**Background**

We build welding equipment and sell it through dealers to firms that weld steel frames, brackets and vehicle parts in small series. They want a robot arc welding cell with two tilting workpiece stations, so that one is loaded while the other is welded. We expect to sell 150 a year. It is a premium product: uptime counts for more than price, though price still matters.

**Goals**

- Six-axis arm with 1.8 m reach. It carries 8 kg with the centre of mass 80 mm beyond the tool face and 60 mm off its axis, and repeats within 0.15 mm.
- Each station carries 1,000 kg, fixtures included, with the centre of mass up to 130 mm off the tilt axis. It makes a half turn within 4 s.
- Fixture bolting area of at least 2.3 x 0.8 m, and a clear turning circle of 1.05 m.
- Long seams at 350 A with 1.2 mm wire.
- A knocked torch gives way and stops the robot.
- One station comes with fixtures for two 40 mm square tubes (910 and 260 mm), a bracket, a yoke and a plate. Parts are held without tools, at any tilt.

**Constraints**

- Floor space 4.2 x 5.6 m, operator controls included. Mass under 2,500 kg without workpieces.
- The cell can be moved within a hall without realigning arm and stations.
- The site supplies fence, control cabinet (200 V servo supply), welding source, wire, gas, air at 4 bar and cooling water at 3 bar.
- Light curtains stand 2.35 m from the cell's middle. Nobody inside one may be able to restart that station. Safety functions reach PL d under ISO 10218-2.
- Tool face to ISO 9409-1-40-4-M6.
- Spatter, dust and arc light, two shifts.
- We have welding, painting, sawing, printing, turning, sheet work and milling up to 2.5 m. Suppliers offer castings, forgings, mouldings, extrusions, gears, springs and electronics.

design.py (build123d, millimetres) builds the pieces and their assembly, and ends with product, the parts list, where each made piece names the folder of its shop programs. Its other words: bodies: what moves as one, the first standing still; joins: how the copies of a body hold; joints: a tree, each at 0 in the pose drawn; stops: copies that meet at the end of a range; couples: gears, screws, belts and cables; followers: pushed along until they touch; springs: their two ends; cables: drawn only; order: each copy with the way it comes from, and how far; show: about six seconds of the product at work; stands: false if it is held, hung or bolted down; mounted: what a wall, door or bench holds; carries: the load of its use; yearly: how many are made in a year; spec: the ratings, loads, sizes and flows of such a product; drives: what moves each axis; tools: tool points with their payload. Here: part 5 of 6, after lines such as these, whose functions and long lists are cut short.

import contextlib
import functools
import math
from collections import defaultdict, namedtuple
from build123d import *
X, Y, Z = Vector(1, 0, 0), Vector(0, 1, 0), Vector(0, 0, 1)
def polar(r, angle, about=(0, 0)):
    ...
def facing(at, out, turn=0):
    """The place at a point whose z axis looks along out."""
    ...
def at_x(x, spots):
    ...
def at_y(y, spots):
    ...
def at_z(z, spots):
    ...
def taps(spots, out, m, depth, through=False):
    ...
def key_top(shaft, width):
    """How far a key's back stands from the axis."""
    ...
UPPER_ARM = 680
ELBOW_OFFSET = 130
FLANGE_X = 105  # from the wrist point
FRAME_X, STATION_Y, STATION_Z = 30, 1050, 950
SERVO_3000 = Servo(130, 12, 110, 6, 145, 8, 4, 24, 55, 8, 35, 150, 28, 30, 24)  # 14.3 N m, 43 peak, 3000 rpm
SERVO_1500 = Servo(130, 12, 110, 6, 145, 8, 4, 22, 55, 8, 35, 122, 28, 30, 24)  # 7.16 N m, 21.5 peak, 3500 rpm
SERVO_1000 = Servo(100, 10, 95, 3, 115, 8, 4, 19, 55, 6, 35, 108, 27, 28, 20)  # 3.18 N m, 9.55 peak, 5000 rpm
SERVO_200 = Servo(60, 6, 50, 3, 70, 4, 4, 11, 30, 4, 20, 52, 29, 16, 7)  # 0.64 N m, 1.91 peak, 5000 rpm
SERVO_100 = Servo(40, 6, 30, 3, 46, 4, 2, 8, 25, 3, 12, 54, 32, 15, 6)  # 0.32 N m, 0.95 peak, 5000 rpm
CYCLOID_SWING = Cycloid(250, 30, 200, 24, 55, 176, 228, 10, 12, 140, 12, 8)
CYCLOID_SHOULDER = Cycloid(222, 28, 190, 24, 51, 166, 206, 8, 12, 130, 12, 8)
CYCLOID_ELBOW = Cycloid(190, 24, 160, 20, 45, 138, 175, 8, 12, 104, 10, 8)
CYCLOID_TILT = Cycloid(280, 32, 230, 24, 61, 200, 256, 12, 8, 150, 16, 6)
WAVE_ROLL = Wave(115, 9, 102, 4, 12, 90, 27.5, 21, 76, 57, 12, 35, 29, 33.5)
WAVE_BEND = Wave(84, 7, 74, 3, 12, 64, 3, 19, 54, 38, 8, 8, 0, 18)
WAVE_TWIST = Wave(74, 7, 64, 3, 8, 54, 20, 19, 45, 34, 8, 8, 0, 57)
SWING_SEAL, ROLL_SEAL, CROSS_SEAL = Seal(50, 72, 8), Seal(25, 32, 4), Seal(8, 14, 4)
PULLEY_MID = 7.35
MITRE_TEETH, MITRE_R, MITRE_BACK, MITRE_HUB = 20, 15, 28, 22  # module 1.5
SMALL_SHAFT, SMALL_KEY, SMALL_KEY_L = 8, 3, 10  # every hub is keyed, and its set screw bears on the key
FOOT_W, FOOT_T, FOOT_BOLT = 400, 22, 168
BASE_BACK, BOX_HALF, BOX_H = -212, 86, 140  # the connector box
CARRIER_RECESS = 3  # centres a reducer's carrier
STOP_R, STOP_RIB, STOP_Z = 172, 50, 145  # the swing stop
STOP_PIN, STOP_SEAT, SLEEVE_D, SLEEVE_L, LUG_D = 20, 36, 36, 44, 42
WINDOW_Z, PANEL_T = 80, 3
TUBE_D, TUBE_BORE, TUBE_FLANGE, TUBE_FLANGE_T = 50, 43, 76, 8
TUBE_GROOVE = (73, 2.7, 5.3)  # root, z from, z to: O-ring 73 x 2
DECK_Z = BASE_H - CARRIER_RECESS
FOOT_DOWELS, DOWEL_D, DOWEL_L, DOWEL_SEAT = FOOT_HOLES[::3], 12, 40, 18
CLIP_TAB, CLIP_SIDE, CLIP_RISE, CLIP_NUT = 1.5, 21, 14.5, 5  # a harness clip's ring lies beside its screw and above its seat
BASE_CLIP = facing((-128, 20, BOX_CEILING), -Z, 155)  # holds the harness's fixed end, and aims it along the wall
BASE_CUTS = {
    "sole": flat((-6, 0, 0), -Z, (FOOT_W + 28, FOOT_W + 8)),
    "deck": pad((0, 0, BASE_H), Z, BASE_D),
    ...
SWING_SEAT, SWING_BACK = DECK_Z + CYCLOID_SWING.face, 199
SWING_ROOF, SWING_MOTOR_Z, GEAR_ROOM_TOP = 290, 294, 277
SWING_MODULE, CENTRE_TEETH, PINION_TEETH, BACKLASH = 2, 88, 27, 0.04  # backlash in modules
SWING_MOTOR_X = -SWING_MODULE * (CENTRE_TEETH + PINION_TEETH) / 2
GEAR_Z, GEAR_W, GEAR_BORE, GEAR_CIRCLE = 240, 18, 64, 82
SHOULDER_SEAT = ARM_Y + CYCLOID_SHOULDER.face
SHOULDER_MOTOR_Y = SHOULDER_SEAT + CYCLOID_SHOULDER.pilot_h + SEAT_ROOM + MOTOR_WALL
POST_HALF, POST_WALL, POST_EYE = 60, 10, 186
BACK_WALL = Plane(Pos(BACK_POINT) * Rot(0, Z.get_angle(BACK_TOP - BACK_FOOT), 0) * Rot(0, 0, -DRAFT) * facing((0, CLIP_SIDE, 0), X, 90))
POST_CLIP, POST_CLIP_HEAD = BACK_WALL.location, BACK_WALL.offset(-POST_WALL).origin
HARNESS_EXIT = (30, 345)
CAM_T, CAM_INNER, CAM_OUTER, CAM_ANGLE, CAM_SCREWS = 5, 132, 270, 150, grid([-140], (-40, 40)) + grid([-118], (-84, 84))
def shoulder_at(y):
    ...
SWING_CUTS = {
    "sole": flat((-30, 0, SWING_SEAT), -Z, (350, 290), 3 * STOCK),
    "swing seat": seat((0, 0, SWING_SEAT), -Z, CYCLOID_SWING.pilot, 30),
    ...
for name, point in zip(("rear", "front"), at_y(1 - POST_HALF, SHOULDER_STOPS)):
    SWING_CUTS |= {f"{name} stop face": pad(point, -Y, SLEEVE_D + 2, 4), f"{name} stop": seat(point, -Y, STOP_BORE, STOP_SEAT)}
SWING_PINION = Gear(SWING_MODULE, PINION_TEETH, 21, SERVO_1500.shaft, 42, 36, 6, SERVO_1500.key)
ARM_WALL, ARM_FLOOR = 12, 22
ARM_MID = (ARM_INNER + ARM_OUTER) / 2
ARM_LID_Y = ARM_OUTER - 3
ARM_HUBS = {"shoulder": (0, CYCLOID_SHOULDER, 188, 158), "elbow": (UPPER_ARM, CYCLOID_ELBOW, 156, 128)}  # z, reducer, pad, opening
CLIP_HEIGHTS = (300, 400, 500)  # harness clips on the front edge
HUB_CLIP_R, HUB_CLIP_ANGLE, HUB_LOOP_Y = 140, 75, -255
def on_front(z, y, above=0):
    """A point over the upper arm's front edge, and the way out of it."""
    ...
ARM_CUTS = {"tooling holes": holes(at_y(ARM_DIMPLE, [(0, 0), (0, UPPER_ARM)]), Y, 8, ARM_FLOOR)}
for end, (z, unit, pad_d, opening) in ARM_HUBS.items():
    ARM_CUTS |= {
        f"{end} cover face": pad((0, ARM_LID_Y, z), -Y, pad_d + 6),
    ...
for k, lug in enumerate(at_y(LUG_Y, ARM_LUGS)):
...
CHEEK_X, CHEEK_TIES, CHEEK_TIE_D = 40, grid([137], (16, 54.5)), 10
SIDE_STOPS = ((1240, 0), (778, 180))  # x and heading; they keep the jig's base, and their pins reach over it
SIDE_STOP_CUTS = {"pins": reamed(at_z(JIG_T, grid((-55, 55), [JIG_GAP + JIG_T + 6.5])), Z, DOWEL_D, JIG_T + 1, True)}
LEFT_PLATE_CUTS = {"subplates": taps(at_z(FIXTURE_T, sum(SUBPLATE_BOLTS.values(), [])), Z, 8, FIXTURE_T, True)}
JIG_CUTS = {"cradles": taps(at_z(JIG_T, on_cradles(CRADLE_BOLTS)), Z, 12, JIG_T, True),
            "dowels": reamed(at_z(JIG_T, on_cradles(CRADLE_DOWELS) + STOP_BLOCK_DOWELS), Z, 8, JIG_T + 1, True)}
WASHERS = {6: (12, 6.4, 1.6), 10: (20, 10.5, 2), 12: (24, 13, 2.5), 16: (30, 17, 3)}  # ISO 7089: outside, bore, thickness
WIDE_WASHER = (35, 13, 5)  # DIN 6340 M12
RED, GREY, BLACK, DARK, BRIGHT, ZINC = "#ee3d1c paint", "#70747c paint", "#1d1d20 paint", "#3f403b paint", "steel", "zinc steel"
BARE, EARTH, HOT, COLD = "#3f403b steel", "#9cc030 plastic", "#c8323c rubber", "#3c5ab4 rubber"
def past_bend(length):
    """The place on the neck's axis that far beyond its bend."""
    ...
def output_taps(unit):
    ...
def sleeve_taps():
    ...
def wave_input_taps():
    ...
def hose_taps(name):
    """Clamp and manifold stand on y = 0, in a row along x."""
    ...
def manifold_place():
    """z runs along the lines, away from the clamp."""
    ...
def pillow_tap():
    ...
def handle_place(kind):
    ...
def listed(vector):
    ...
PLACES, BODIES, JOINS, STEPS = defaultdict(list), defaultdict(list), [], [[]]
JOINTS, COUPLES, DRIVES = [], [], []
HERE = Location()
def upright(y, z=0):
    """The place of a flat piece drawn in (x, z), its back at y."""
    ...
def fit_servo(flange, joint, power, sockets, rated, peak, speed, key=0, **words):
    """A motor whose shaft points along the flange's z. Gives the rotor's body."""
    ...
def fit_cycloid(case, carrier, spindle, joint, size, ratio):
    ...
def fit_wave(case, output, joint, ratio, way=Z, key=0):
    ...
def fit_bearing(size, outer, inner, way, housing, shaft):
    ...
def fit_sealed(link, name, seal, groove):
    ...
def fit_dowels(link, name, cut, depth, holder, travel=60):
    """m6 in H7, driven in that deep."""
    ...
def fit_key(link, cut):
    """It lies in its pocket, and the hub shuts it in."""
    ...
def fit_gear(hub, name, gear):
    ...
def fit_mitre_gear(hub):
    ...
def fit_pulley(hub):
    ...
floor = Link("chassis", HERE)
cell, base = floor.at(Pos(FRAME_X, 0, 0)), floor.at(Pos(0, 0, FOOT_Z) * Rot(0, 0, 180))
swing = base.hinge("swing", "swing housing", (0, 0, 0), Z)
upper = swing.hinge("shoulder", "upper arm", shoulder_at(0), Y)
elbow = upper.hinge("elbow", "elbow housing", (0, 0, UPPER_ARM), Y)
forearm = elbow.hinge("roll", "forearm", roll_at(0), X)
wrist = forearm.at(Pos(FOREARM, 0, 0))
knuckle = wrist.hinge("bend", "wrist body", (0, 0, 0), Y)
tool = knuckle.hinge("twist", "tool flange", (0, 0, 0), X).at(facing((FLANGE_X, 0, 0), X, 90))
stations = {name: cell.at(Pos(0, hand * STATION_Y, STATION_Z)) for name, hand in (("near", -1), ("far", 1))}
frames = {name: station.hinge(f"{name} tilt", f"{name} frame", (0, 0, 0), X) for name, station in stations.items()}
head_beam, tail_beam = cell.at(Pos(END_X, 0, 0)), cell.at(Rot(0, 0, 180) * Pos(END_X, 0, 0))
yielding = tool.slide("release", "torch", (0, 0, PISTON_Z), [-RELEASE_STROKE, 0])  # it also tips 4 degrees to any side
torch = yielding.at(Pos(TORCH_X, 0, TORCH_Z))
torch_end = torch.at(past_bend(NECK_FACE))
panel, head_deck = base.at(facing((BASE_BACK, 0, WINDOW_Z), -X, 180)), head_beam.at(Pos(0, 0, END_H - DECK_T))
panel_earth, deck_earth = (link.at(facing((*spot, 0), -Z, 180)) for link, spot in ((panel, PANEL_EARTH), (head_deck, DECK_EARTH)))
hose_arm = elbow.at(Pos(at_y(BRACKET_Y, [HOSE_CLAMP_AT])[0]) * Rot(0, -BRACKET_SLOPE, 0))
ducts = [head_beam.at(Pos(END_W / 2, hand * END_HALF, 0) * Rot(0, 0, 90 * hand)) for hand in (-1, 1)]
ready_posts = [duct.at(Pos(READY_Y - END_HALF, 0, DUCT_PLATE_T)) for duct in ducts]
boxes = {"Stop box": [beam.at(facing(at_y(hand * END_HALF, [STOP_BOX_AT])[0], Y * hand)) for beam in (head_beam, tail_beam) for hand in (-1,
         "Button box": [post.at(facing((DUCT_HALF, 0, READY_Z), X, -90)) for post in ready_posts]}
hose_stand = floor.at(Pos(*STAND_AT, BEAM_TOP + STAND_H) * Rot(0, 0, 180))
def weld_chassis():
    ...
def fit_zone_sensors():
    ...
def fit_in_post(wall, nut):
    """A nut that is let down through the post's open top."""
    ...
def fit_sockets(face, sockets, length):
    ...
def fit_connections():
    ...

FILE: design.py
def fit_buttons():
    for k, (duct, post) in enumerate(zip(ducts, ready_posts), 1):
        mouth = duct.at(facing((0, 0, DUCT_Z), X))
        mouth.put("Duct grommet", travel=30, press=f"Head beam cap-{3 - k}")
        with duct.aside(f"button post {k}", X):
            tube = mouth.put("Floor duct", Pos(0, 0, DUCT_PLATE_T), weld=mouth.put("Duct flange"))
            column = post.put("Button post", way=X, weld=tube)
            post.put("Post foot", Pos(0, 0, -DUCT_PLATE_T), -Z, weld=column)
            grommet = post.copy("Duct grommet", facing((DUCT_SECTION.wall - DUCT_HALF, 0, DUCT_Z - DUCT_PLATE_T), X))
            STEPS[-1].append({"put": [grommet], "path": [listed(Vector(post.way(X)) * DUCT_HALF), [0, 0, -120]]})
            JOINS.append([grommet, column, "press"])
            post.put("Post cap", Pos(0, 0, READY_POST_L), press=column)
        mouth.screws(taps(at_z(0, DUCT_BOLTS), Z, 8, 0), DUCT_PLATE_T, 20)
    for name, seats in boxes.items():
        for box in seats:
            box.put(name, travel=60)
            box.screws(taps([(x, 0, 0) for x in BOX_SCREWS[name]], Z, 5, 0), 4, 12)
            for button, x in BOXES[name][1].items():
                box.put(button, Pos(x, 0, BUTTON_BOX_H), travel=60)


def fit_screens():
    for beam, top in ((head_beam, "Head deck-1"), (tail_beam, "Tail deck-1")):
        for spot in CELL_CABLE_WAYS[:2]:
            beam.put("Grommet", Pos(*spot, END_H), press=top)
        wall = beam.at(facing((POST_X - END_X, -SCREEN_Y - POST_W / 2, END_H + BUTTON_Z), -Y))
        wall.put("Stop button", travel=60)
        fit_in_post(wall, "Ring nut")
    for y in (-SCREEN_Y, SCREEN_Y):
        line = cell.at(Pos(0, y, 0))
        line.put("Screen rope", way="threaded")
        line.put("Screen", way="tied")  # its loops are buttoned round the rope
        for hand in (-1, 1):
            fit_in_post(line.at(facing((hand * ROPE_HALF, 0, ROPE_Z), X * -hand)), "Rope nut")


def weld_rail(line, name, **joins):
    with line.aside(name):
        rail = line.put("Frame rail", **joins)
        for hand in (-1, 1):
            line.put("Rail strip", Pos(0, 0, hand * (FRAME_TOP - RAIL_WALL - STRIP_T / 2)), X, FRAME_L, weld=rail)
    return rail


def fit_headstock(name, stock):
    deck = stations[name].at(Pos(END_X, 0, END_H - STATION_Z))
    foot, bolts = deck.at(Pos(0, 0, CHOCK_T)), taps(at_z(0, HEAD_BOLTS), Z, 12, 0)
    with foot.aside(f"{name} headstock"):
        plates = [foot.put("Headstock foot")]
        plates.append(stock.put("Headstock", way=Y, weld=plates[0]))
        for y in HEAD_RIBS:
            foot.put("Headstock rib", Pos(TILT_SEAT + HEAD_T - END_X, 0, 0) * upright(y, END_PLATE_T), X, weld=plates)
        foot.screws(HEAD_FOOT_CUTS["jacks"], 30 - END_PLATE_T - CHOCK_T, 30, "ISO4017")
    deck.put("Headstock chock", way="poured", glue="Head deck-1")
    deck.put_all("Wide washer", bolts, HEAD_Z - END_H)
    deck.screws(bolts, HEAD_Z - END_H + WIDE_WASHER[2], 45, "ISO4017")
    foot.put("Cell box", Pos(TILT_CELL, 0, END_PLATE_T), travel=60)
    foot.screws(HEAD_FOOT_CUTS["cell box"], 3, 12)


def fit_insulated(link, name, cut, grip, length, room=30, **words):
    """Screws on washers, in insulating bushes."""
    link.put_all(name, cut, grip, length + room)
    link.screws_on_washers(cut, grip + BUSH_LIP, length, room=room, **words)


def fit_positioner(name):
    station, frame, joint = stations[name], frames[name], f"{name} tilt"
    stock, seat_place = station.at(facing((TILT_SEAT + HEAD_T, 0, 0), -X, 180)), facing((TILT_SEAT, 0, 0), -X)
    fit_headstock(name, stock)
    with station.aside(f"{joint} reducer", -X):
        fit_cycloid(stock.at(Pos(0, 0, HEAD_T)), frame.at(seat_place), f"{joint} rotor", joint, "Tilt", -171)
    stock.screws(HEADSTOCK_CUTS["reducer screws"], CYCLOID_TILT.flange, 45, room=100)
    fit_servo(stock, joint, "3 kW", -90, 1500, 3900, 90)
    stock.screws(HEADSTOCK_CUTS["motor screws"], SERVO_3000.flange, 25)
    fit_grease_ports(stock, HEADSTOCK_CUTS, "tilt")
    plate = frame.at(seat_place * Pos(0, 0, CYCLOID_TILT.face - CARRIER_RECESS))
    faceplate = plate.put("Faceplate")
    frame.at(seat_place).screws(output_taps(CYCLOID_TILT), FACEPLATE_GRIP, 35, room=100)
    pad_top, tail = station.at(Pos(TAIL_X, 0, -PILLOW_H - SHIM_T)), frame.at(facing((-FRAME_L / 2, 0, 0), -X))
    fit_grease_ports(plate, FACEPLATE_CUTS, "tilt", "Drain plug")
    plate.put("Head insulator", Pos(0, 0, FACEPLATE_T))
    pad_top.put("Brush insulator", Pos(0, 0, -INSULATOR_T))
    pad_top.put("Return brush", Pos(BRUSH_X, 0, 0))
    tail_pad = pad_top.at(Pos(0, 0, -INSULATOR_T - END_PLATE_T))
    fit_insulated(tail_pad, "Insulating bush", TAIL_PAD_CUTS["brush"], INSULATOR_T + BRUSH_FOOT, 25)
    pad_top.put("Tail shim")
    with station.aside(f"{name} frame", Z, 900):
        rails = [weld_rail(frame.at(Pos(0, -RAIL_Y, 0)), f"{name} front rail")]
        lines = [frame.at(Rot(0, 0, 90 * hand) * Pos(0, (RAIL_W - FRAME_L) / 2, 0)) for hand in (1, -1)]
        ends = [line.put("Frame end", weld=rails) for line in lines]
        weld_rail(frame.at(Rot(0, 0, 180) * Pos(0, -RAIL_Y, 0)), f"{name} rear rail", weld=ends)
        for x in FRAME_LUGS:
            frame.put("Frame lug", Pos(x, -FRAME_W / 2, RAIL_SECTION.r - FRAME_TOP), -Y, weld=rails)
        head_plate = frame.put("Head plate", facing((FRAME_L / 2, 0, 0), X), X, weld=ends[0])
        tail.put("Tail shaft", weld=tail.put("Tail plate", weld=ends[1]))
        frame.put("Tail doubler", facing((RAIL_W - FRAME_L / 2, 0, 0), X), X, weld=ends[1])
        for line, grip in zip(lines, (0, DOUBLER_T)):
            line.screws(FRAME_END_CUTS["vent"], grip, 30, "ISO4017")
        collar = frame.at(facing((TAIL_X, 0, 0), -X, 180))
        collar.step([pad_top.copy("Pillow block", Pos(0, 0, SHIM_T)), collar.copy("Pillow block ring")])
        collar.set_screw(pillow_tap(), 6.26, 8)
    fit_dowels(plate, "Dowel", FACEPLATE_CUTS["dowels"], DOWEL_SEAT, faceplate, 190)
    plate.put("Frame chock", Pos(0, 0, FACEPLATE_T + INSULATOR_T), "poured", glue=head_plate)
    fit_insulated(tail_pad, "Pillow bush", TAIL_PAD_CUTS["bearing"], INSULATOR_T + SHIM_T + 21, 50, standard="ISO4017")
    fit_insulated(plate, "Frame bush", FACEPLATE_CUTS["frame bolts"], HEAD_GAP + END_PLATE_T, 55, standard="ISO4017", room=150)


def fit_clamp(seat_of, kind, handle, colour, screws, grip, way=Z):
    seat_of.step([seat_of.copy(f"{kind.title()} clamp"), seat_of.copy(f"{colour} {kind} grip", handle)], way)
    seat_of.screws(taps(at_z(0, screws), Z, 6, SUBPLATE_T), grip, 10 if grip < 6 else 16)


def fit_fixtures(frame):
    for name, z, spots, way in (("Left fixture plate", FRAME_TOP, LEFT_BOLTS, Z), ("Under plate", -FIXTURE_Z, UNDER_BOLTS, -Z), ("Right fixture plate", FRAME_TOP, RIGHT_BOLTS, Z)):
        plate = frame.put(name, Pos(0, 0, z), way, 100)
        fasten = frame.screws_on_washers if spots is RIGHT_BOLTS else frame.screws
        fasten(taps(at_z(FRAME_TOP * way.Z, spots), way, 12, 0), FIXTURE_T, 30, standard="ISO4017")
    frame.screws(taps(at_z(FRAME_TOP, SPARE_BOLTS), Z, 12, 0), 0, 30, "ISO4017")
    frame.put("Under subplate", Pos(0, 0, -FIXTURE_Z - SUBPLATE_T), -Z, 100, weld="Under plate-1")
    for spot in WINDOW_PLATES:
        frame.put("Window plate", Pos(*spot, -FIXTURE_Z - SUBPLATE_T), -Z, 100, weld="Under plate-1")
    top = frame.at(Pos(0, 0, SUBPLATE_Z))
    subplates = {name: top.put(f"{name.title()} subplate", Pos(0, 0, -SUBPLATE_T)) for name in SUBPLATES}
    frame.at(Pos(0, 0, FRAME_TOP)).screws(LEFT_PLATE_CUTS["subplates"], SUBPLATE_T, 16, "ISO4017")
    top.put("Locating peg", Pos(*PEG_AT), weld=subplates["post"])
    for spot in BAR_LUGS:
        top.put("Bar lug", Pos(*spot) * Rot(0, 0, BAR_ANGLE) * upright(0), weld=subplates["bar"])
    # The workpieces rest between their stops, and the toggle clamps hold them there at any tilt; only the resting is listed
    for name, work, line, length, spots in (("bar", "Long work bar", Pos(*BAR_AT) * Rot(0, 0, BAR_ANGLE), BAR_L, (-420, -100, 420)),
                                            ("post", "Short work bar", Pos(*SHORT_BAR_AT), SHORT_BAR_L, (-70, 62))):
        nests = [top.put("Nest", line * facing((x, 0, 0), X), weld=subplates[name]) for x in spots]
        for heading in (0, 180):
            top.put("End stop", line * Rot(0, 0, heading) * facing((length / 2 + WORK_PLAY, 0, 0), X), weld=subplates[name])
        top.put(work, line * Pos(0, 0, NEST_FLOOR + BAR_W / 2), rests=nests)
    top.put("Channel tongue", upright(TONGUE_Y), weld=subplates["bracket"])
    top.put("Boss pin", Pos(*BOSS_AT), press=subplates["bracket"])
    top.put("Work bracket", rests=subplates["bracket"])
    for kind, x, y, heading, colour in sum(CLAMPS.values(), []):
        fit_clamp(top.at(Pos(x, y) * Rot(0, 0, heading)), kind, handle_place(kind) * Pos(0, 0, 62), colour, CLAMP_SCREWS, 3)
    fit_jig(frame, plate)


def fit_jig(frame, plate):
    feet, bed, top = [frame.put("Jig foot", Pos(0, y, FIXTURE_Z), weld=plate) for y in JIG_FEET], frame.at(Pos(0, 0, JIG_Z - JIG_T)), frame.at(Pos(0, 0, JIG_Z))
    with frame.aside("jig"):
        jig = bed.put("Jig base", weld=feet)
        wall = top.put("Jig wall", upright(WALLS[0] + WALL_T), weld=jig)
        top.put("Locating peg", Pos(*THRUST_PEG, -TENON_L), weld=jig)
        fit_dowels(bed, "Jig dowel", JIG_CUTS["dowels"], 17, jig)
        top.put("Stop block", weld=jig)
    for x, heading in SIDE_STOPS:
        edge = frame.at(Pos(x, 0, FIXTURE_Z) * Rot(0, 0, heading))
        cheek = edge.at(facing((-JIG_T, 0, 0), X))
        stop = cheek.put("Side stop", way=Y, weld=plate)
        edge.put("Stop gusset", upright(NEST_T / 2), weld=[plate, stop])
        fit_dowels(cheek, "Dowel", SIDE_STOP_CUTS["pins"], DOWEL_L, stop)
    for work in ("Work yoke", "Work plate"):
        top.put(work, rests=[jig, wall])
    for y, sense in CRADLES:
        cradle = top.put("Clamp cradle", facing((PUSH_X, y, CRADLE_T * (sense < 0)), Z * sense))
        face = top.at(Pos(PUSH_X, y, CRADLE_T) * Rot(0, 0, 90 - 90 * sense))
        cheeks = [face.put("Cradle cheek", facing((x, 0, 0), X), weld=cradle) for x in (-CHEEK_X - NEST_T, CHEEK_X)]
        for spot in CHEEK_TIES:
            face.put("Cheek tie", facing((-CHEEK_X - NEST_T, *spot), X), X, 100, weld=cheeks)
        fit_clamp(face, "push", facing((0, 48, 73), Y), "Red", PUSH_SCREWS, 6, -Y)
    bed.screws(JIG_CUTS["cradles"], CRADLE_T, 30, "ISO4017")


def fit_stop(link, cut, housing, buffer=True):
    mouth = link.at(facing(cut.spots[0], cut.out))
    pin = mouth.put("Stop pin", Pos(0, 0, -STOP_SEAT), travel=60, press=housing)
    if buffer:
        mouth.put("Stop sleeve", travel=60, glue=pin)


def fit_grease_ports(link, cuts, name, plug="Grease plug"):
    """Those that this piece has. The plug comes out while fresh grease is pumped in."""
    for word, piece in (("inlet", "Grease nipple"), ("vent", "Grease vent"), ("drain", plug)):
        if port := cuts.get(f"{name} {word}"):
            link.put_all(piece, port, 0, 14)


def fit_board(link, name, posts):
    link.put_all("Board post", posts, 0, 20)
    link.put(name, facing(sum(map(Vector, posts.spots), Vector()) / 4 + posts.out * POST_H, posts.out), posts.out, 90)
    link.screws(posts, POST_H + BOARD_T, 6)


def fit_swing():
    """Built upside down from the swing housing, since the reducer's screws go in from below."""
    housing, seat_place = swing.put("Swing housing"), facing((0, 0, SWING_SEAT), -Z)
    swing.put("Shaft seal", Pos(0, 0, GEAR_ROOM_TOP - 5), -Z, press=housing)
    fit_stop(swing, SWING_CUTS["swing stop"], housing, buffer=False)
    swing.set_screw(SWING_CUTS["stop lock"], SWING_BACK - STOP_R - STOP_PIN / 2, 16)
    swing.put("Zone cam", Pos(0, 0, SWING_SEAT - CAM_T), -Z)
    swing.screws(SWING_CUTS["cam screws"], CAM_T, 16)
    with swing.aside("swing reducer", -Z):
        gear = swing.spindle("swing input")
        fit_cycloid(swing.at(seat_place), base.at(seat_place), gear.body, "swing", "Swing", -36.75)
        wheel = gear.put("Centre gear", Pos(0, 0, GEAR_Z))
        gear.at(seat_place).screws(sleeve_taps(), GEAR_W, 25)
    swing.screws(SWING_CUTS["swing screws"], CYCLOID_SWING.flange, 45)
    with base.aside("base", -Z):
        fit_stop(base, BASE_CUTS["stop"], base.put("Base"))
        fit_grease_ports(base, BASE_CUTS, "swing", "Drain plug")
        tube = base.at(Pos(0, 0, DECK_Z - TUBE_FLANGE_T))
        with tube.aside("centre tube"):
            fit_sealed(tube, "Centre tube", "Tube O-ring", TUBE_GROOVE)
    base.at(seat_place).screws(output_taps(CYCLOID_SWING), 20, 35)
    with swing.aside("swing motor", Z, 400):
        rotor = fit_servo(swing.at(facing((SWING_MOTOR_X, 0, SWING_MOTOR_Z), -Z)), "swing", "1.5 kW", 90, 700, 1500, 170, key=180)
        pinion = fit_gear(rotor.at(facing((0, 0, SERVO_1500.shaft_l), -Z)), "Swing pinion", SWING_PINION)
    COUPLES.append({"follows": rotor.body, "drive": gear.body, "ratio": CENTRE_TEETH / PINION_TEETH, "between": [pinion, wheel]})
    swing.screws(SWING_CUTS["swing motor screws"], SERVO_1500.flange, 25)
    for name in ("swing", "shoulder"):
        fit_grease_ports(swing, SWING_CUTS, name)
    swing.put_all("Eye bolt", SWING_CUTS["eye"])
    with panel.aside("connector panel"):
        panel.put("Connector panel")
        fit_sockets(panel.at(Pos(0, 0, PANEL_T)), PANEL_SOCKETS, 6)
        panel.screws(taps(at_z(0, [PANEL_EARTH]), Z, 5, 0), PANEL_T, 10)
        panel_earth.put("Earth lug", travel=30)
        panel_earth.put("Earth nut", Pos(0, 0, LUG_T), travel=30)
        fit_board(panel, "Battery board", PANEL_CUTS["posts"])
    base.screws(BASE_CUTS["panel screws"], PANEL_T, 10)


def fit_swing_clips():
    """The harness is drawn in and clipped with the swing at zero, while the base is open below and the shoulder motor's eye is empty."""
    base.put("Harness clip", BASE_CLIP, -Z, 160)
    base.screws(BASE_CUTS["clip screw"], CLIP_TAB, 12, room=140)
    STEPS[-1].append({"put": [swing.copy("Post clip", POST_CLIP)], "path": [listed(Vector(swing.way(way)) * 130) for way in (X, Y)]})
    swing.screws(taps([POST_CLIP_HEAD], -BACK_WALL.z_dir, 6, 0), 0, 20, "ISO10642")


def fit_shoulder():
    seat_place = facing((0, SHOULDER_SEAT, 0), -Y)
    with swing.aside("shoulder reducer", -Y):
        fit_cycloid(swing.at(Pos(shoulder_at(0)) * seat_place), upper.at(seat_place), "shoulder rotor", "shoulder", "Shoulder", -121)
    swing.screws(SWING_CUTS["shoulder screws"], CYCLOID_SHOULDER.flange, 45)
    fit_servo(swing.at(facing(shoulder_at(SHOULDER_MOTOR_Y), -Y)), "shoulder", "1.5 kW", 180, 730, 1960, 170)
    swing.screws(SWING_CUTS["shoulder motor screws"], SERVO_1500.flange, 25)
    swing.put("Motor collar", facing(shoulder_at(POST_HALF + 2), Y), Y)
    swing.screws(SWING_CUTS["cover screws"], PANEL_T, 8)
    for name in ("rear stop", "front stop"):
        fit_stop(swing, SWING_CUTS[name], "Swing housing-1")
    swing.put("Grommet", facing(at_y(-POST_HALF, [HARNESS_EXIT])[0], -Y), -Y, press="Swing housing-1")
    upper.put("Upper arm", way=-Y)
    upper.at(seat_place).screws_on_washers(output_taps(CYCLOID_SHOULDER), ARM_FLOOR, 40)
    for k, (point, out) in enumerate(CLIP_SEATS):
        upper.put("Harness clip", facing(point, out, -90), out, 40)
        upper.screws(ARM_CUTS[f"clip screw {k + 1}"], CLIP_TAB, 12)
    upper.put("Harness clip", HUB_CLIP, -Y, 40)
    upper.screws(ARM_CUTS["hub clip screw"], CLIP_TAB, 12)

def fit_elbow():
    """Gives the housing."""
    seat_place = facing((0, ELBOW_SEAT, 0), -Y)
    carrier = upper.at(Pos(0, 0, UPPER_ARM) * seat_place)
    with elbow.aside("elbow", Y):
        housing = elbow.put("Elbow housing")
        with elbow.aside("elbow reducer", -Y):
            fit_cycloid(elbow.at(seat_place), carrier, "elbow rotor", "elbow", "Elbow", 121)
        elbow.screws(ELBOW_CUTS["reducer screws"], CYCLOID_ELBOW.flange, 40)
        for name in ELBOW_STOPS:
            fit_stop(elbow, ELBOW_CUTS[f"{name} stop"], housing)
        fit_grease_ports(elbow, ELBOW_CUTS, "elbow", "Drain screw")
        fit_servo(elbow.at(facing((0, ELBOW_MOTOR_Y, 0), -Y)), "elbow", "1 kW", -90, 320, 600, 175)
        elbow.screws(ELBOW_CUTS["motor screws"], SERVO_1000.flange, 20)
        elbow.put("Elbow grommet", facing(HARNESS_ENTRY, -Y), -Y, press=housing)
        elbow.put("Edge grommet", Pos(HOOD_WAY), press=housing)
        elbow.put("Earth lug", facing(ELBOW_CUTS["earth"].spots[0], Y, 180), Y)
        elbow.screws(ELBOW_CUTS["earth"], LUG_T, 8, room=100)
        fit_board(elbow, "Junction board", ELBOW_CUTS["board posts"])
        elbow.put_all("Power plug", ELBOW_CUTS["plug screw"], 0, 100)
        elbow.screws(ELBOW_CUTS["plug screw"], PLUG_H, 30)
    carrier.screws_on_washers(output_taps(CYCLOID_ELBOW), ARM_FLOOR, 35)
    for end, (z, *_) in ARM_HUBS.items():
        fit_grease_ports(upper, ARM_CUTS, end)
        upper.put(f"{end.title()} lid", facing((0, ARM_LID_Y, z), -Y), -Y)
        upper.screws(ARM_CUTS[f"{end} cover screws"], PANEL_T, 8)
    return housing


def fit_roll(housing):
    output = forearm.at(facing((ROLL_SEAT, 0, 0), X))
    with elbow.aside("roll reducer", X, 300):
        spindle = fit_wave(elbow.at(facing(roll_at(ROLL_SEAT), X)), output, "roll", -50)
        shaft = spindle.put("Roll shaft", Pos(0, 0, -WAVE_ROLL.tail - ROLL_SHAFT_L), -Z)
        spindle.screws(wave_input_taps(), 6, 10)
        fit_key(spindle.at(Pos(0, 0, ROLL_BEARING_X - ROLL_SEAT)), ROLL_SHAFT_CUTS["keyway"])
        wheel = fit_gear(spindle.at(Pos(0, 0, ROLL_GEAR_X - ROLL_SEAT)), "Roll gear", ROLL_GEAR)
        fit_bearing("6805", elbow.at(facing(roll_at(ROLL_BEARING_X), X)), spindle, -Z, None, shaft)
    elbow.screws(ELBOW_CUTS["roll screws"], WAVE_ROLL.flange, 16)
    back = elbow.at(facing(roll_at(BARREL_BACK), X))
    with back.aside("tube bush", -Z, 40):
        back.put("Roll seal", facing((0, 0, BUSH_SEAL_Z + ROLL_SEAL.width), -Z), press=back.put("Tube bush", press=housing))
    with elbow.aside("roll motor", -X):
        rotor = fit_servo(elbow.at(facing(roll_at(BARREL_BACK, ROLL_MOTOR_Y), X)), "roll", "200 W", 180, 35, 60, 370, key=-180 / ROLL_PINION.teeth)
        pinion = fit_gear(rotor.at(facing((0, 0, SERVO_200.shaft_l), -Z)), "Roll pinion", ROLL_PINION)
    COUPLES.append({"follows": rotor.body, "drive": spindle.body, "ratio": -ROLL_GEAR.teeth / ROLL_PINION.teeth, "between": [pinion, wheel]})
    elbow.screws(ELBOW_CUTS["roll motor screws"], SERVO_200.flange, 12)
    fit_grease_ports(elbow, ELBOW_CUTS, "roll")
    with output.aside("roll flange", Z, 320):
        flange, mouth = output.put("Roll flange", Pos(0, 0, WAVE_ROLL.face)), output.at(Pos(0, 0, WAVE_ROLL.face + CABLE_TUBE_SEAT - CABLE_TUBE_L))
        tube = mouth.put("Cable tube", way=-Z, glue=flange)
        fit_dowels(output.at(Pos(0, 0, WAVE_ROLL.face)), "Forearm dowel", ROLL_FLANGE_CUTS["dowel"], 7, flange)
    output.screws(output_taps(WAVE_ROLL), ROLL_WEB, 20)
    mouth.put("Tube sleeve", Rot(180, 0, 0), -Z, 20, press=tube)
    forearm.put("Forearm", way=X)
    for point, way in ROOT_SCREWS:
        forearm.screws(taps([point], way, 6, 0), 0, 20, "ISO10642")


def fit_belt_drive(joint, hand, x, wheel, spindle, *rating, **words):
    face = wrist.at(facing((x, hand * WRIST_HALF, 0), Y * hand))
    with face.aside(f"{joint} motor", Z, 130):
        rotor = fit_servo(face, joint, "100 W", -90 * hand, *rating, **words)
        face.put("Motor plate")
        face.screws(MOTOR_PLATE_CUTS["motor screws"], SERVO_100.flange, 10)
        small = fit_pulley(rotor.at(Pos(0, 0, PULLEY_Y - WRIST_HALF)))
    wrist.screws(WRIST_CUTS[f"{'left' if hand > 0 else 'right'} plate screws"], MOTOR_PLATE_T, 10)
    band = wrist.put(f"{joint.title()} belt", facing((0, hand * (PULLEY_Y + PULLEY_MID), 0), Y), "wound")  # endless: laid on slack, then the motor is slid back
    COUPLES.append({"follows": rotor.body, "drive": spindle.body, "between": [small, wheel], "belt": band})


def fit_wrist():
    with wrist.aside("wrist", X):
        fit_dowels(wrist, "Forearm dowel", WRIST_CUTS["dowel"], 7, wrist.put("Wrist housing"))
        seat_place = facing((0, WRIST_HALF + WAVE_BEND.flange, 0), -Y)
        knuckle.put("Wrist body", way=X)
        bend_input = fit_wave(wrist.at(seat_place), knuckle.at(seat_place), "bend", 80, -Z)
        wrist.screws(WRIST_CUTS["reducer screws"], WAVE_BEND.flange, 12)
        knuckle.at(seat_place).screws(output_taps(WAVE_BEND), 7, 12)
        across = knuckle.at(facing((0, 0, 0), -Y))
        cross, boss = across.spindle("cross shaft"), across.at(Pos(0, 0, -TRUNNION_Y))
        with across.aside("trunnion", Z, 90):
            trunnion = boss.put("Trunnion")
            boss.put("Cross shaft seal", Pos(0, 0, CROSS_SEAL_Z), press=trunnion)
            fit_bearing("688", boss, cross, -Z, trunnion, None)
            cross.put("Cross shaft", way=-Z)  # slides through both bearings; its collar and the pulley hold it endwise
            fit_bearing("688", boss.at(Pos(0, 0, TRUNNION_L - 5)), cross, Z, trunnion, None)
            for cut in CROSS_SHAFT_CUTS.values():
                fit_key(cross, cut)
            driver = fit_mitre_gear(cross)
        boss.screws(taps(TRUNNION_CUTS["screws"].spots, Z, 3, 0), 0, 8)
        cheek = wrist.at(facing((0, -WRIST_HALF, 0), -Y))
        with cheek.aside("bearing cap", Z, 70):
            fit_bearing("6810", cheek.at(Pos(0, 0, -CHEEK_T)), knuckle, -Z, cheek.put("Bearing cap", Rot(180, 0, 0)), None)
        wrist.screws(WRIST_CUTS["cap screws"], BEARING_CAP_T, 8)
        output = tool.at(Pos(0, 0, TWIST_SEAT - FLANGE_X))
        with knuckle.aside("twist reducer", X, 100):
            twist_input = fit_wave(knuckle.at(facing((TWIST_SEAT, 0, 0), X)), output, "twist", -50, key=180 / MITRE_TEETH)
            driven = fit_mitre_gear(twist_input.at(Pos(0, 0, -TWIST_SEAT)))
        COUPLES.append({"follows": cross.body, "drive": twist_input.body, "ratio": -1, "between": [driver, driven]})
        knuckle.screws(BODY_CUTS["reducer screws"], WAVE_TWIST.flange, 12)
        for port in ("grease inlet", "grease drain"):  # both flush, to pass the fork
            knuckle.put_all("Grease plug", BODY_CUTS[port], 0, 12)
        with tool.aside("flange with dowel"):  # on the bench, so that no blow goes through the reducer
            flange = tool.put("Tool flange", Pos(0, 0, -FLANGE_T))
            tool.put("Tool dowel", Pos(TOOL_CIRCLE / 2, 0, -6), press=flange)  # m6 in H7 is tapped in, and the adapter shuts it in
        output.screws(output_taps(WAVE_TWIST), 7, 12)
        wheel = fit_pulley(bend_input.at(facing((0, 0, WRIST_HALF + WAVE_BEND.flange - PULLEY_Y), -Z)))
        fit_belt_drive("bend", 1, BEND_MOTOR_X, wheel, bend_input, 19, 50, 375)
        wheel = fit_pulley(cross.at(Pos(0, 0, PULLEY_Y)))
        # Bending also rolls the mitre gears, which this motor takes off again; its couple lists the twist alone
        fit_belt_drive("twist", -1, TWIST_MOTOR_X, wheel, cross, 5.4, 18, 600, **{"with": "bend"})
    for point, way in END_SCREWS:
        forearm.screws(taps([point], way, 6, 0), 0, 20, "ISO10642")


def fit_covers():
    for name, hand in (("left", 1), ("right", -1)):
        wrist.put("Wrist cover", Rot(90 - 90 * hand, 0, 0) * Pos(0, WRIST_HALF, 0), Y * hand, 60)
        wrist.screws(taps(at_y(hand * WRIST_HALF, WRIST_COVER_SCREWS), Y * hand, 4, 0), WRIST_COVER_GRIP, 25)
    halves = [elbow.put(name, way=way, travel=travel) for name, way, travel in (("Roll hood", Y, 160), ("Hood side", -Y, 70))]
    elbow.screws(ELBOW_CUTS["hood screws"], HOOD_LUG, 10)
    elbow.put("Hood grommet", facing(HOOD_EXIT, -X), -X, 20, press=halves)
    elbow.put("Elbow cover", way=Y)
    elbow.screws(ELBOW_CUTS["cover screws"], COVER_FLANGE - 1, 12)


def fit_cone_screw(link, cut, name="Cone screw", draw=0):
    """draw: how far its axis lies short of the dimple's."""
    link.at(Pos(0, 0, -draw)).put_all(name, cut, 11 - cut.more / 2 + draw, 20)


def thread_on(name, core, place=HERE):
    """It is slid along the neck before that is bent."""
    copy = torch.copy(name, place)
    STEPS[-1].append({"put": [copy], "along": core})
    return copy


def build_neck():
    front = torch.at(past_bend(0))
    gas = torch.put("Gas tube")
    for name, way in (("Inner water rib", -X), ("Outer water rib", X)):
        torch.put(name, way=way, travel=120, solder=gas)
    current = thread_on("Current tube", gas)
    torch.put("Neck foot", way=-Z, solder=[gas, current])
    front.put("Neck head", Pos(0, 0, WATER_END), solder=[gas, current])
    insulation = thread_on("Neck insulation", current)
    thread_on("Neck sleeve", insulation, Pos(0, 0, TORCH_L))
    outer = thread_on("Torch neck", insulation)
    front.put("Nozzle ring", Pos(0, 0, NOZZLE_AT), solder=outer)
    front.put("Neck washer", Pos(0, 0, NECK_END))
    torch_end.put("Gas diffuser", Rot(180, 0, 0))
    torch_end.put("Contact tip", Pos(0, 0, DIFFUSER_L))
    front.put("Gas nozzle", Pos(0, 0, NOZZLE_AT), press=outer)  # pushed on by hand up to the ring; its spring insert grips


def fit_torch():
    tool.put("Release adapter")
    tool.at(Pos(0, 0, -FLANGE_T)).screws(TOOL_FLANGE_CUTS["tool screws"], ADAPTER_GRIP, 16, room=40)
    bottom, barrel, piston = tool.at(Pos(0, 0, ADAPTER_T)), tool.at(Pos(0, 0, ADAPTER_T + FLOOR_T)), yielding.at(Pos(0, 0, PISTON_Z))
    with bottom.aside("release floor"):
        fit_sealed(bottom, "Release floor", "Release O-ring", FLOOR_GROOVE)
        button = tool.slide("release switch", "switch plunger", (0, 0, PISTON_Z), [-6, 0])
        bottom.step([bottom.copy("Release switch", facing((0, 0, -FLOOR_PILOT), -Z)), button.copy("Release switch plunger", Pos(0, 0, PISTON_Z))], -Z)
    barrel.put("Release cylinder")
    barrel.put_all("Air fitting", CYLINDER_CUTS["air port"], 0, 20)
    bottom.put("Release spring", Pos(0, 0, FLOOR_H))
    with piston.aside("release piston"):
        plunger = fit_sealed(piston, "Release piston", "Release O-ring", PISTON_GROOVE)
        JOINS.extend([ball, plunger, "glue"] for ball in piston.put_all("Seating ball", PISTON_CUTS["balls"], BALL_D / 2 - BALL_SINK))
    tool.put("Release cap", Pos(0, 0, CAP_Z))
    tool.screws(ADAPTER_CUTS["tie screws"], FLOOR_T + CYLINDER_L + CAP_GRIP, 70, room=40)
    holder = yielding.at(Pos(0, 0, HOLDER_Z))
    holder.put("Torch holder")
    fit_dowels(piston, "Holder dowel", PISTON_CUTS["dowels"], 8, plunger)
    piston.screws(PISTON_CUTS["holder screws"], HOLDER_T, 25)
    with torch.aside("torch"):
        fit_dowels(torch, "Neck dowel", TORCH_BLOCK_CUTS["dowel"], 6, torch.put("Torch block"))
        torch.put_all("Water nipple", TORCH_BLOCK_CUTS["nipples"])
        torch.put_all("Cable end", TORCH_BLOCK_CUTS["cable end"])
        torch.put("Hose boot", Rot(180, 0, 0), -Z, press=torch.put("Torch body", way=-Z))
        fit_cone_screw(torch, TORCH_BLOCK_CUTS["dimple"], "Insulating cone screw")
        torch.put_all("Wire brake", TORCH_CUTS["wire brake"])
        for name, pockets in (("Neck O-ring", "gas seal"), ("Water O-ring", "water seals")):
            torch.put_all(name, TORCH_BLOCK_CUTS[pockets], -PORT_SINK / 2)
        with torch.aside("neck"):
            build_neck()
        for k in (1, 2):
            fit_cone_screw(torch, NECK_FOOT_CUTS[f"dimple {k}"], draw=NECK_DRAW)
        torch.at(Pos(0, 0, TORCH_L)).put_all("Insulating set screw", NECK_SLEEVE_CUTS["set screw"], -0.05, 10)
    fit_cone_screw(torch, TORCH_CUTS["dimple"])


def fit_hose_end(plate):
    for name in HOSE_BOLTS:
        plate.put(name, way=Y)
        plate.screws(hose_taps(name), BRACKET_T, 20)


def fit_feeder():
    face = PLATE_Y + PLATE_T
    with elbow.aside("feeder bracket"):
        elbow.put("Feeder bracket", upright(BRACKET_Y), weld=elbow.put("Bracket foot", Pos(0, 0, FEEDER_PAD_Z)))
    elbow.screws(ELBOW_CUTS["feeder screws"], BRACKET_T, 20)
    fit_hose_end(hose_arm)
    elbow.put("Brake valve", facing(at_y(BRACKET_Y, [BRAKE_VALVE_AT])[0], Y), Y)
    with elbow.aside("wire feeder", Y):
        elbow.put("Feeder plate", upright(face))
        motor = elbow.at(facing(at_y(PLATE_Y, [FEED_AT])[0], Y))
        shaft = motor.spindle("wire feed")
        DRIVES.append({"joint": shaft.body, "by": motor.step([motor.copy("Feed motor"), shaft.copy("Feed motor shaft")], -Z), "rated": 3, "peak": 6, "speed": 1100})
        elbow.screws(taps(at_y(PLATE_Y, FEED_SCREWS), Y, 5, 0), PLATE_T, 20)
        roll = shaft.at(facing((0, 0, WIRE_Y + ROLL_W / 2 - PLATE_Y), -Z, -90))
        roll.put("Roll hub", way=-Z)
        roll.set_screw(ROLL_HUB_CUTS["set screw"], 18.5 - key_top(FEED_SHAFT, SMALL_KEY), 6)
        roll.put("Feed roll", way=-Z)
        roll.screws(ROLL_HUB_CUTS["screws"], ROLL_W, 20)
        for x, turned_by, coupling in zip(GUIDES, (0, 180), ("Inlet coupling", "Torch coupling")):
            guide = elbow.at(Pos(x, face + GUIDE_W / 2, WIRE_Z) * Rot(0, turned_by, 0))
            with guide.aside(f"guide with {coupling.lower()}", Y):
                guide.put("Wire guide")
                guide.put_all(coupling, GUIDE_CUTS["coupling"])
                guide.put("Guide tube", facing((COUPLING_STUD - GUIDE_L / 2, GUIDE_WIRE_Y, 0), X), X)
                guide.set_screw(GUIDE_CUTS["set screw"], (GUIDE_W - GUIDE_TUBE_D) / 2 - GUIDE_WIRE_Y, 6)
            guide.screws(GUIDE_CUTS["screws"], PLATE_T, 20)
        # Lever and swing bolt rock on their screws and the roll turns on the wire, pressing with 180 N; all are listed with the elbow housing
        tension = elbow.at(Pos(SWING_BOLT_AT[0], face + LEVER_T / 2, LEVER_TOP))
        tension.put("Swing bolt", Pos(0, 0, SWING_BOLT_AT[1] - LEVER_TOP), Y)
        elbow.put("Swing bolt screw", facing(at_y(face, [SWING_BOLT_AT])[0], Y), Y)
        elbow.put("Pressure lever", upright(face + LEVER_T))
        elbow.put("Lever screw", facing(at_y(face, [LEVER_PIVOT])[0], Y), Y)
        axle = elbow.at(facing(at_y(face + LEVER_T, [PRESS_AT])[0], Y))
        axle.put("Roll spacer")
        fit_bearing("608", axle.at(Pos(0, 0, 2.5)), axle, Z, None, None)
        axle.put("Roll spacer", Pos(0, 0, 9.5))
        axle.screws(taps([(0, 0, 0)], Z, 8, 0), 12, 20)
        tension.put("Washer M6")
        tension.put("Pressure spring", Pos(0, 0, WASHERS[6][2]))
        tension.put("Pressure knob", Pos(0, 0, WASHERS[6][2] + FEED_SPRING.fitted))
        elbow.put("Gas valve", facing(at_y(face, [VALVE_AT])[0], Y), Y)
    elbow.screws_on_washers(taps(at_y(face, BRACKET_SCREWS), Y, 6, 0), 0, 30)
    elbow.put_all("Feeder nut", taps(at_y(BRACKET_Y - BRACKET_T, BRACKET_SCREWS), -Y, 6, 0))
    elbow.put("Feeder cover", upright(face + FEEDER_COVER_H), Y)
    elbow.screws(taps(at_y(face, FEEDER_COVER_SCREWS), Y, 4, 0), FEEDER_COVER_H, 50)


weld_chassis()
fit_zone_sensors()
with floor.aside("arm", Z, 1200):
    fit_swing()
    fit_swing_clips()
    fit_shoulder()
    fit_roll(fit_elbow())
    fit_wrist()
    fit_covers()
fit_dowels(floor.at(Pos(0, 0, BEAM_TOP)), "Dowel", ROBOT_PAD_CUTS["dowels"], DOWEL_SEAT, "Robot pad-1")
floor.at(Pos(0, 0, BEAM_TOP)).screws(ROBOT_PAD_CUTS["foot bolts"], BED_T + FOOT_T - 2, 45)
fit_torch()
fit_feeder()
fit_connections()
fit_positioner("near")
fit_positioner("far")
fit_fixtures(frames["near"])
fit_screens()
fit_buttons()


# ==== Cables and hoses
# Six cables cross the swing as one loose bundle of torsion-rated robot cable (360 degrees a metre each way), in a greased braided sleeve and with no tie.
# Only the base's clip and the post's clip hold it. Between them it lies in a slack turn round the base's floor and rises along the axis,
# and all of that length takes the twist
LOOP_R, LOOP_Z, LOOP_BEND = 114, 14, 48
LOOP_RISER, LOOP_CURL = (80, 38), (124, 172)  # where it stands upright and where its curl meets the axis; radius and angle of the curl's corner
LOOP_TURN = {225: LOOP_Z, 270: LOOP_Z, 315: LOOP_Z, 0: LOOP_Z, 45: 42, 85: 74}  # heights, by angle
SWING_LOOP = [*((0, 0, z) for z in LOOP_RISER), (*polar(*LOOP_CURL), LOOP_Z), *((*polar(LOOP_R, a), z) for a, z in LOOP_TURN.items()),
              *((BASE_CLIP * Pos(along, CLIP_SIDE, CLIP_RISE)).position for along in (-30, 6))]


def lay(link, corners, r, lane=(0, 0, 0)):
    """Points and headings along a line of corners, each rounded to r. A lane starts that far off the line, and keeps beside it."""
    corners, lane = [Vector(c) for c in corners], Vector(lane)
    ways = [(b - a).normalized() for a, b in zip(corners, corners[1:])]
    marks = [(corners[0] + lane, ways[0])]
    for corner, before, after in zip(corners[1:], ways, ways[1:]):
        leg = r * math.tan(math.radians(before.get_angle(after)) / 2)
        marks.append((corner - before * leg + lane, before))
        lane -= (before + after) * (lane.dot(after) / (1 + before.dot(after)))
        marks.append((corner + after * leg + lane, after))
    return [[link.body, link.point(p), link.way(way)] for p, way in marks + [(corners[-1] + lane, ways[-1])]]


def cable(d, *runs, finish="black rubber", bend=3.4):
    """runs: (link, corner, corner, ...); between two runs it hangs free."""
    return {"d": d, "finish": finish, "through": [mark for link, *corners in runs for mark in lay(link, corners, bend * d)]}


def across_swing(d, start, leads, lane, rise, arch, *onward):
    """From the connector panel at (y, z), straight for the first lead and again for the second into the base's clip; round the loop and up the axis in its lane;
    through the post's clip, on by rise, and over by the corners of its arch."""
    *loop, (_, clipped, back) = lay(base, SWING_LOOP, LOOP_BEND, (*lane, 0))
    fan = [*(base.point(BASE_BACK + 12 + along, *start) for along in (0, leads[0])), Vector(clipped) + Vector(back) * leads[1], clipped]
    in_post = [(POST_CLIP * Pos(along, CLIP_SIDE - lane[1], CLIP_RISE + lane[0])).position for along in (-6, rise)]
    lead = cable(d, (floor, *fan))
    lead["through"] += [[body, point, listed(-Vector(way))] for body, point, way in loop[::-1]] + cable(d, (swing, *in_post, *arch), *onward)["through"]
    return lead


def trunk(d, start, leads, lane, rise, arch, shift, inside, *onward):
    """Out of the swing housing at the end of its arch, in a loop outside the shoulder's lid, through the clips on the upper arm and in a second loop into the elbow.
    Both loops lie beyond the ends of the stop pins."""
    clipped = [on_front(height, ARM_MID + CLIP_SIDE + shift, CLIP_RISE)[0] for height in (CLIP_HEIGHTS[0] - 28, CLIP_HEIGHTS[1], CLIP_HEIGHTS[2] + 48)]
    (x, y, z), entry = arch[-1], HARNESS_ENTRY + X * (shift - 0.5)
    return across_swing(d, start, leads, lane, rise, [*arch, (x, HUB_LOOP_Y, z), (120, HUB_LOOP_Y, z)],
                        (upper, *((HUB_CLIP * Pos(along, CLIP_SIDE + shift, CLIP_RISE)).position for along in (20, -85)), *clipped),
                        (elbow, *at_y(y - 44, [(104, -60), (116, 84), (346, 84), (342, -6), (entry.X, entry.Z)]), (entry.X, inside, entry.Z), *onward))


def on_plug(column, row, off=0):
    """The top of a plug in the trunk's row (-1) or in the motors' row (1)."""
    return POWER_PLUG_AT[0] + PLUG_COLUMNS[column], ELBOW_MOTOR_Y + 2 + PLUG_H, POWER_PLUG_AT[1] + row * PLUG_ROW + off


def trunk_tail(column):
    """From the end of the power trunk's sheath, in a bow down onto its plug."""
    (x, y, z), (u, v) = on_plug(column, -1), polar(3.5, 90 * column, (HARNESS_ENTRY.X - 5, HARNESS_ENTRY.Z))
    return cable(5, (elbow, (u, -14, v), (u, 52 - 5 * column, v), (x - 5 * column, 52 - 5 * column, z), (x, y + 8, z), (x, y, z)), bend=3)


def in_elbow(start, y, z, lane, *onward):
    """From the power plug or the junction board, over the elbow's motor and up into the hood."""
    return elbow, start, (start[0], y, start[2]), (58, y, z), (*lane, z), *onward


def to_wrist(start, y, z, lane, bore, *onward):
    return cable(4.5, in_elbow(start, y, z, lane, (*lane, 108), (lane[0], lane[1] - 3, ELBOW_OFFSET + bore[1]), (10, bore[0], ELBOW_OFFSET + bore[1]), (20, bore[0], ELBOW_OFFSET + bore[1])),
                 (wrist, (-300, *bore), (-240, *bore), *onward))


def to_positioner(d, socket, way, x):
    hand, motor = math.copysign(1, socket[1]), TILT_SEAT + HEAD_T - END_X
    return cable(d, (head_beam, (*socket, END_H - 14), (*socket, 610), (way[0], way[1] + x / 10 - 16, 610), (way[0], way[1] + x / 10 - 16, 770),
                     (way[0] + 80, hand * (STATION_Y - 120), 790), (motor + x, hand * STATION_Y, 800), (motor + x, hand * STATION_Y, STATION_Z - 89)))

def to_stop_box(beam, hand, *start):
    x, z = STOP_BOX_AT
    return beam, *start, (x, hand * 900, start[-1][2]), (x, hand * 1080, z), (x, hand * (END_HALF + 8), z)


def to_ready_post(hand):
    top = DUCT_PLATE_T + READY_Z
    way = [(900, 500), (900, DUCT_Z), (READY_Y, DUCT_Z), (READY_Y - 10, top), (READY_Y + DUCT_HALF + 8, top)]
    return cable(6, (head_beam, (141, hand * 5, END_H - 14), (141, hand * 5, 500), *at_x(END_W / 2, [(hand * y, z) for y, z in way])))


def to_zone_sensor(x, y):
    """Through the windows of end beam and bulkhead."""
    lane = math.copysign(3, y)
    return cable(5, (head_beam, (152, lane, END_H - 14), (152, lane, 350), (x - END_X, 20 * lane, 350), (x - END_X, y, 450), (x - END_X, y, SENSOR_Z - SENSOR_L - 16)))


def in_button_box(box, x):
    """The cable's cores go on to a button's contacts."""
    return cable(2.5, (box, (x / 16, 0, 8), (x / 16, 0, 22), (x - math.copysign(11, x), 0, 22)))


def in_clamp(along):
    """A point on the hose clamp's axis."""
    x, z = polar(along, HOSE_TILT)
    return x, HOSE_OFF, z


def fan_out(plate):
    """The hose pack's lines from the end of its sheath to their couplers."""
    block_of = plate.at(manifold_place())
    return [cable(d, (block_of, *((x / 4 - 6, y / 4 + 24, z) for z in (-119, -117))), (block_of, (x, y, -54), (x, y, -52))) for x, y, d in MANIFOLD_PORTS.values()]


def from_port(name, *corners, **words):
    x, y, d = MANIFOLD_PORTS[name]
    return cable(d, (ports, (x, y, 52), (x, y, 60)), (elbow, *corners), **words)


ports = hose_arm.at(manifold_place())
CABLES = [
    # Swing motor, swing encoder, shoulder motor, shoulder encoder
    across_swing(9, (29, 84), (24, 16), (3.5, -6.5), 34, [(92, -16, 509), (78, -11, 422), (23, -32, 338), (20, -96, 338), (-115, -77, 338), (-115, -77, 383)]),
    across_swing(5, (-15, 93), (40, 14), (-3, -9.5), 43, [(29, 35, 519), (37, 40, 422), (18, -31, 349), (16, -78, 349), (-80, -77, 352), (-80, -77, 459), (-102, -77, 459)]),
    across_swing(9, (36, 98), (20, 9), (6.5, 2), 43, [(83, 53, 500), (83, 67, 500)]),
    across_swing(5, (-35, 93), (31, 38), (4, 9), 25, [(51, 19, 498), (80, 55, 481), (80, 110, 481), (83, 133, 497)]),
    # Power and encoder trunks to the elbow; encoder socket to the battery board
    trunk(12, (20, 98), (24, 14), (-6, -1.5), 36, [(117, 51, 535), (68, 40, 440), (19, -35, 352), (43, -100, 352)], -4.5, -14), *map(trunk_tail, range(4)),
    trunk(8, (-25, 101), (33, 34), (-2.5, 8), 37, [(68, 49, 505), (47, 29, 412), (29, -21, 338), (46, -86, 338)], 6.5, 32, (140, 32, 51), (140, -14, 51)),
    cable(7, (base, (BASE_BACK + 11, 34, 51), (-170, 34, 51), (-170, -25, 58), (BASE_BACK + 12, -25, 58))),
    # Protective earth of elbow, base and chassis
    cable(3.5, (elbow, on_plug(3, 1, 4), Vector(on_plug(3, 1, 4)) + Y * 14, *(at_y(y, [ELBOW_EARTH])[0] - X * LUG_REACH for y in (8, -20))), finish=EARTH),
    cable(3.5, (base, (BASE_BACK + 11, 24, 88), (-186, 24, 88), (-186, 12, 70)), (panel_earth, (LUG_REACH, 0, 12), (LUG_REACH, 0, 10)), finish=EARTH),
    *(cable(3.5, (head_deck, (x - 14, y, -2), (x - 14, y, -40), (DECK_EARTH[0] - LUG_REACH, 0, -40), (DECK_EARTH[0] - LUG_REACH, 0, -10)), finish=EARTH) for x, y in DECK_SOCKETS["Power socket"]),
    # Motor and encoder of elbow, roll, bend, twist and feeder
    cable(7, (elbow, on_plug(0, 1), (62, 62, -9), (62, 62, -60), (12, 62, -60))),
    cable(4.5, (elbow, (128, -14, 30), (128, 80, 30), (58, 84, -10), (54, 86, -60), (0, 86, -62), (0, 107, -62))),
    cable(4.5, in_elbow(on_plug(1, 1), 22, 56, (-15, 12), (-15, 12, 104), (-18, 17, 124))),
    cable(4.5, in_elbow((148, -14, 30), 20, 56, (-29, 12), (-29, 12, 104), (-58, 17, 126))),
    to_wrist(on_plug(2, 1, 3), 16, 62, (-18, 7), (-2.5, -2.5), (-206, -5, 23.5), (-119, -5, 23.5)),
    to_wrist((128, -14, 14), 8, 62, (-24, 6), (-2.5, 2.5), (-206, -10, 23), (-114, -12, 23.5), (-114, -42, 23.5)),
    to_wrist(on_plug(2, 1, -3), 26, 62, (-19, 12), (2.5, -2.5), (-206, 3, 23.5), (-167, 3, 23.5)),
    to_wrist((148, -14, 14), 12, 56, (-24, 12), (2.5, 2.5), (-206, 9, 23), (-176, 11, 23.5), (-162, 42, 23.5)),
    cable(4.5, in_elbow(on_plug(3, 1, -3), 30, 56, (-29, 7), (-29, 7, 108), (-30, 2, 140.3), (-110, 2, 140.3), (-110, -76, 250), (-75, -76, 299))),
    cable(4.5, in_elbow((160, -14, 34), 34, 50, (-27, 18), (-27, 18, 96), (-40, 2, 135.7), (-116, 2, 135.7), (-116, -83, 252), (-79, -83, 303))),
    # Positioners, stop and ready buttons, zone sensors, the tilt encoders' cells and welding returns
    *(to_positioner(d, CELL_SOCKETS[k], CELL_CABLE_WAYS[k // 2 > 0], x) for k, d, x in ((0, 12, 131), (1, 7, 193), (4, 12, 131), (3, 7, 193))),
    cable(6, (head_beam, (*CELL_SOCKETS[2], END_H - 14), (*CELL_SOCKETS[2], 640), (85, -SCREEN_Y + 10, 640), (85, -SCREEN_Y + 10, 1200), (85, -SCREEN_Y - 5, 1289))),
    cable(6, (head_beam, (146, 0, END_H - 14), (146, 0, 400), (-200, 0, 400)), (tail_beam, (-200, 0, 400), (85, 0, 400), (85, -SCREEN_Y + 10, 600), (85, -SCREEN_Y + 10, 1200), (85, -SCREEN_Y - 5, 1289))),
    *(cable(6, to_stop_box(head_beam, hand, (155, hand * 5, END_H - 14), (155, hand * 5, 575))) for hand in (-1, 1)),
    *(cable(6, (head_beam, (148, hand * 7, END_H - 14), (148, hand * 7, 380), (-200, hand * 7, 380)),
            to_stop_box(tail_beam, -hand, (-200, -hand * 7, 380), (120, -hand * 7, 380))) for hand in (-1, 1)),
    *map(to_ready_post, (-1, 1)), *(in_button_box(box, x) for box in boxes["Button box"] for x in BOXES["Button box"][1].values()),
    *(to_zone_sensor(*spot) for spot in ZONE_SENSORS),
    *(cable(3, (head_beam, *at_y(y, [(TILT_CELL + 11.7, HEAD_Z + 11), (TILT_CELL + 86, HEAD_Z + 11), (TILT_CELL + 86, STATION_Z - 89)]))) for y in (-STATION_Y, STATION_Y)),
    *(cable(14, (tail_beam, (-TAIL_X - END_X - BRUSH_X, hand * (STATION_Y - 22), 909), (50, hand * 900, 909), (200, hand * 850, 800), (200, hand * 850, 450), (120, hand * 60, 450), (-200, hand * 60, 450)),
            (head_beam, (-200, y, 450), (x, y, 450), (x, y, END_H - 38))) for hand, (x, y) in zip((1, -1), RETURN_SOCKETS)),
    # Lead of the release switch; the air tubes of the release and of the wire brake; leads of the gas valve and the brake valve
    cable(3, (tool, LEAD_WAY * 5 + Z * LEAD_Z, LEAD_WAY * 45 + Z * LEAD_Z), (torch, (-40, -10, LEAD_Z - TORCH_Z), (-17, 0, LEAD_Z - TORCH_Z), (-17, 0, -5))),
    cable(4, (torch, (-14, 10, -5), (-14, 10, -34), (-60, 50, -34), (-60, 50, -18)), (tool, (50, 50, 19), (50, 50, 35), (36, 36, 35)), finish="blue plastic"),
    cable(4, (torch, (-14, -10, -5), (-14, -10, -20), (-45, -52, -20), (-45, -52, BRAKE_Z), (-45, -21, BRAKE_Z))),
    cable(4, (elbow, (-42, -76, 300), (-42, -76, 270), (48, -30, 275), (48, 70, 256), (VALVE_AT[0] + 15, 70, VALVE_AT[1]))),
    cable(4, (elbow, (-42, -80, 304), (20, -80, 285), *at_y(-30, [(BRAKE_VALVE_AT[0], 268)]), *at_y(30, [(BRAKE_VALVE_AT[0], z) for z in (268, BRAKE_VALVE_AT[1] + 10)]))),
    # Torch hose: water-cooled current cable round liner and gas, two water lines, two air tubes and the switch's lead. It runs outside the wrist,
    # so programs keep roll and twist within its slack. In the torch's body its lines go on to the cable end and the nipples.
    cable(32, (elbow, (OUTLET_X, WIRE_Y, WIRE_Z), (200, WIRE_Y, WIRE_Z), (400, 45, 290), (440, 58, 258)), (forearm, (560, 110, 15), (690, 160, -85), (765, 195, -104)),
          (torch, (-130, -205, -62), (-48, -150, -106), (0, 0, -112), (0, 0, BOOT_L)), bend=3.1, finish="#7a2c1e rubber"),
    cable(13, (torch, (0, 0, BOOT_L), (0, 0, BLOCK_TAIL - 30))),
    *(cable(7, (torch, (*way, BOOT_L), (*way, BLOCK_Z - 14)), finish=finish) for way, finish in zip(WATER_WAYS, (HOT, COLD))),
    # The liners behind and before the wire brake, with the gas round them; the wire between the rolls, past the brake and out of the tip
    cable(4, (torch, (0, 0, BLOCK_TAIL - 30), (0, 0, BRAKE_Z - LINER_GAP / 2 - 1)), finish=BRIGHT),
    cable(4, (torch, (0, 0, BRAKE_Z + LINER_GAP / 2 + 1), (0, 0, NECK_STRAIGHT)), (torch_end, (0, 0, -NECK_FACE), (0, 0, DIFFUSER_L - 8)), finish=BRIGHT),
    cable(WIRE_D, (elbow, (INLET_X, WIRE_Y, WIRE_Z), (OUTLET_X, WIRE_Y, WIRE_Z)), finish="copper"),
    cable(WIRE_D, (torch, *((0, 0, BRAKE_Z + hand * (LINER_GAP / 2 + 1)) for hand in (-1, 1))), finish="copper"),
    cable(WIRE_D, (torch_end, (0, 0, DIFFUSER_L - 8), (0, 0, DIFFUSER_L + 32)), finish="copper"),
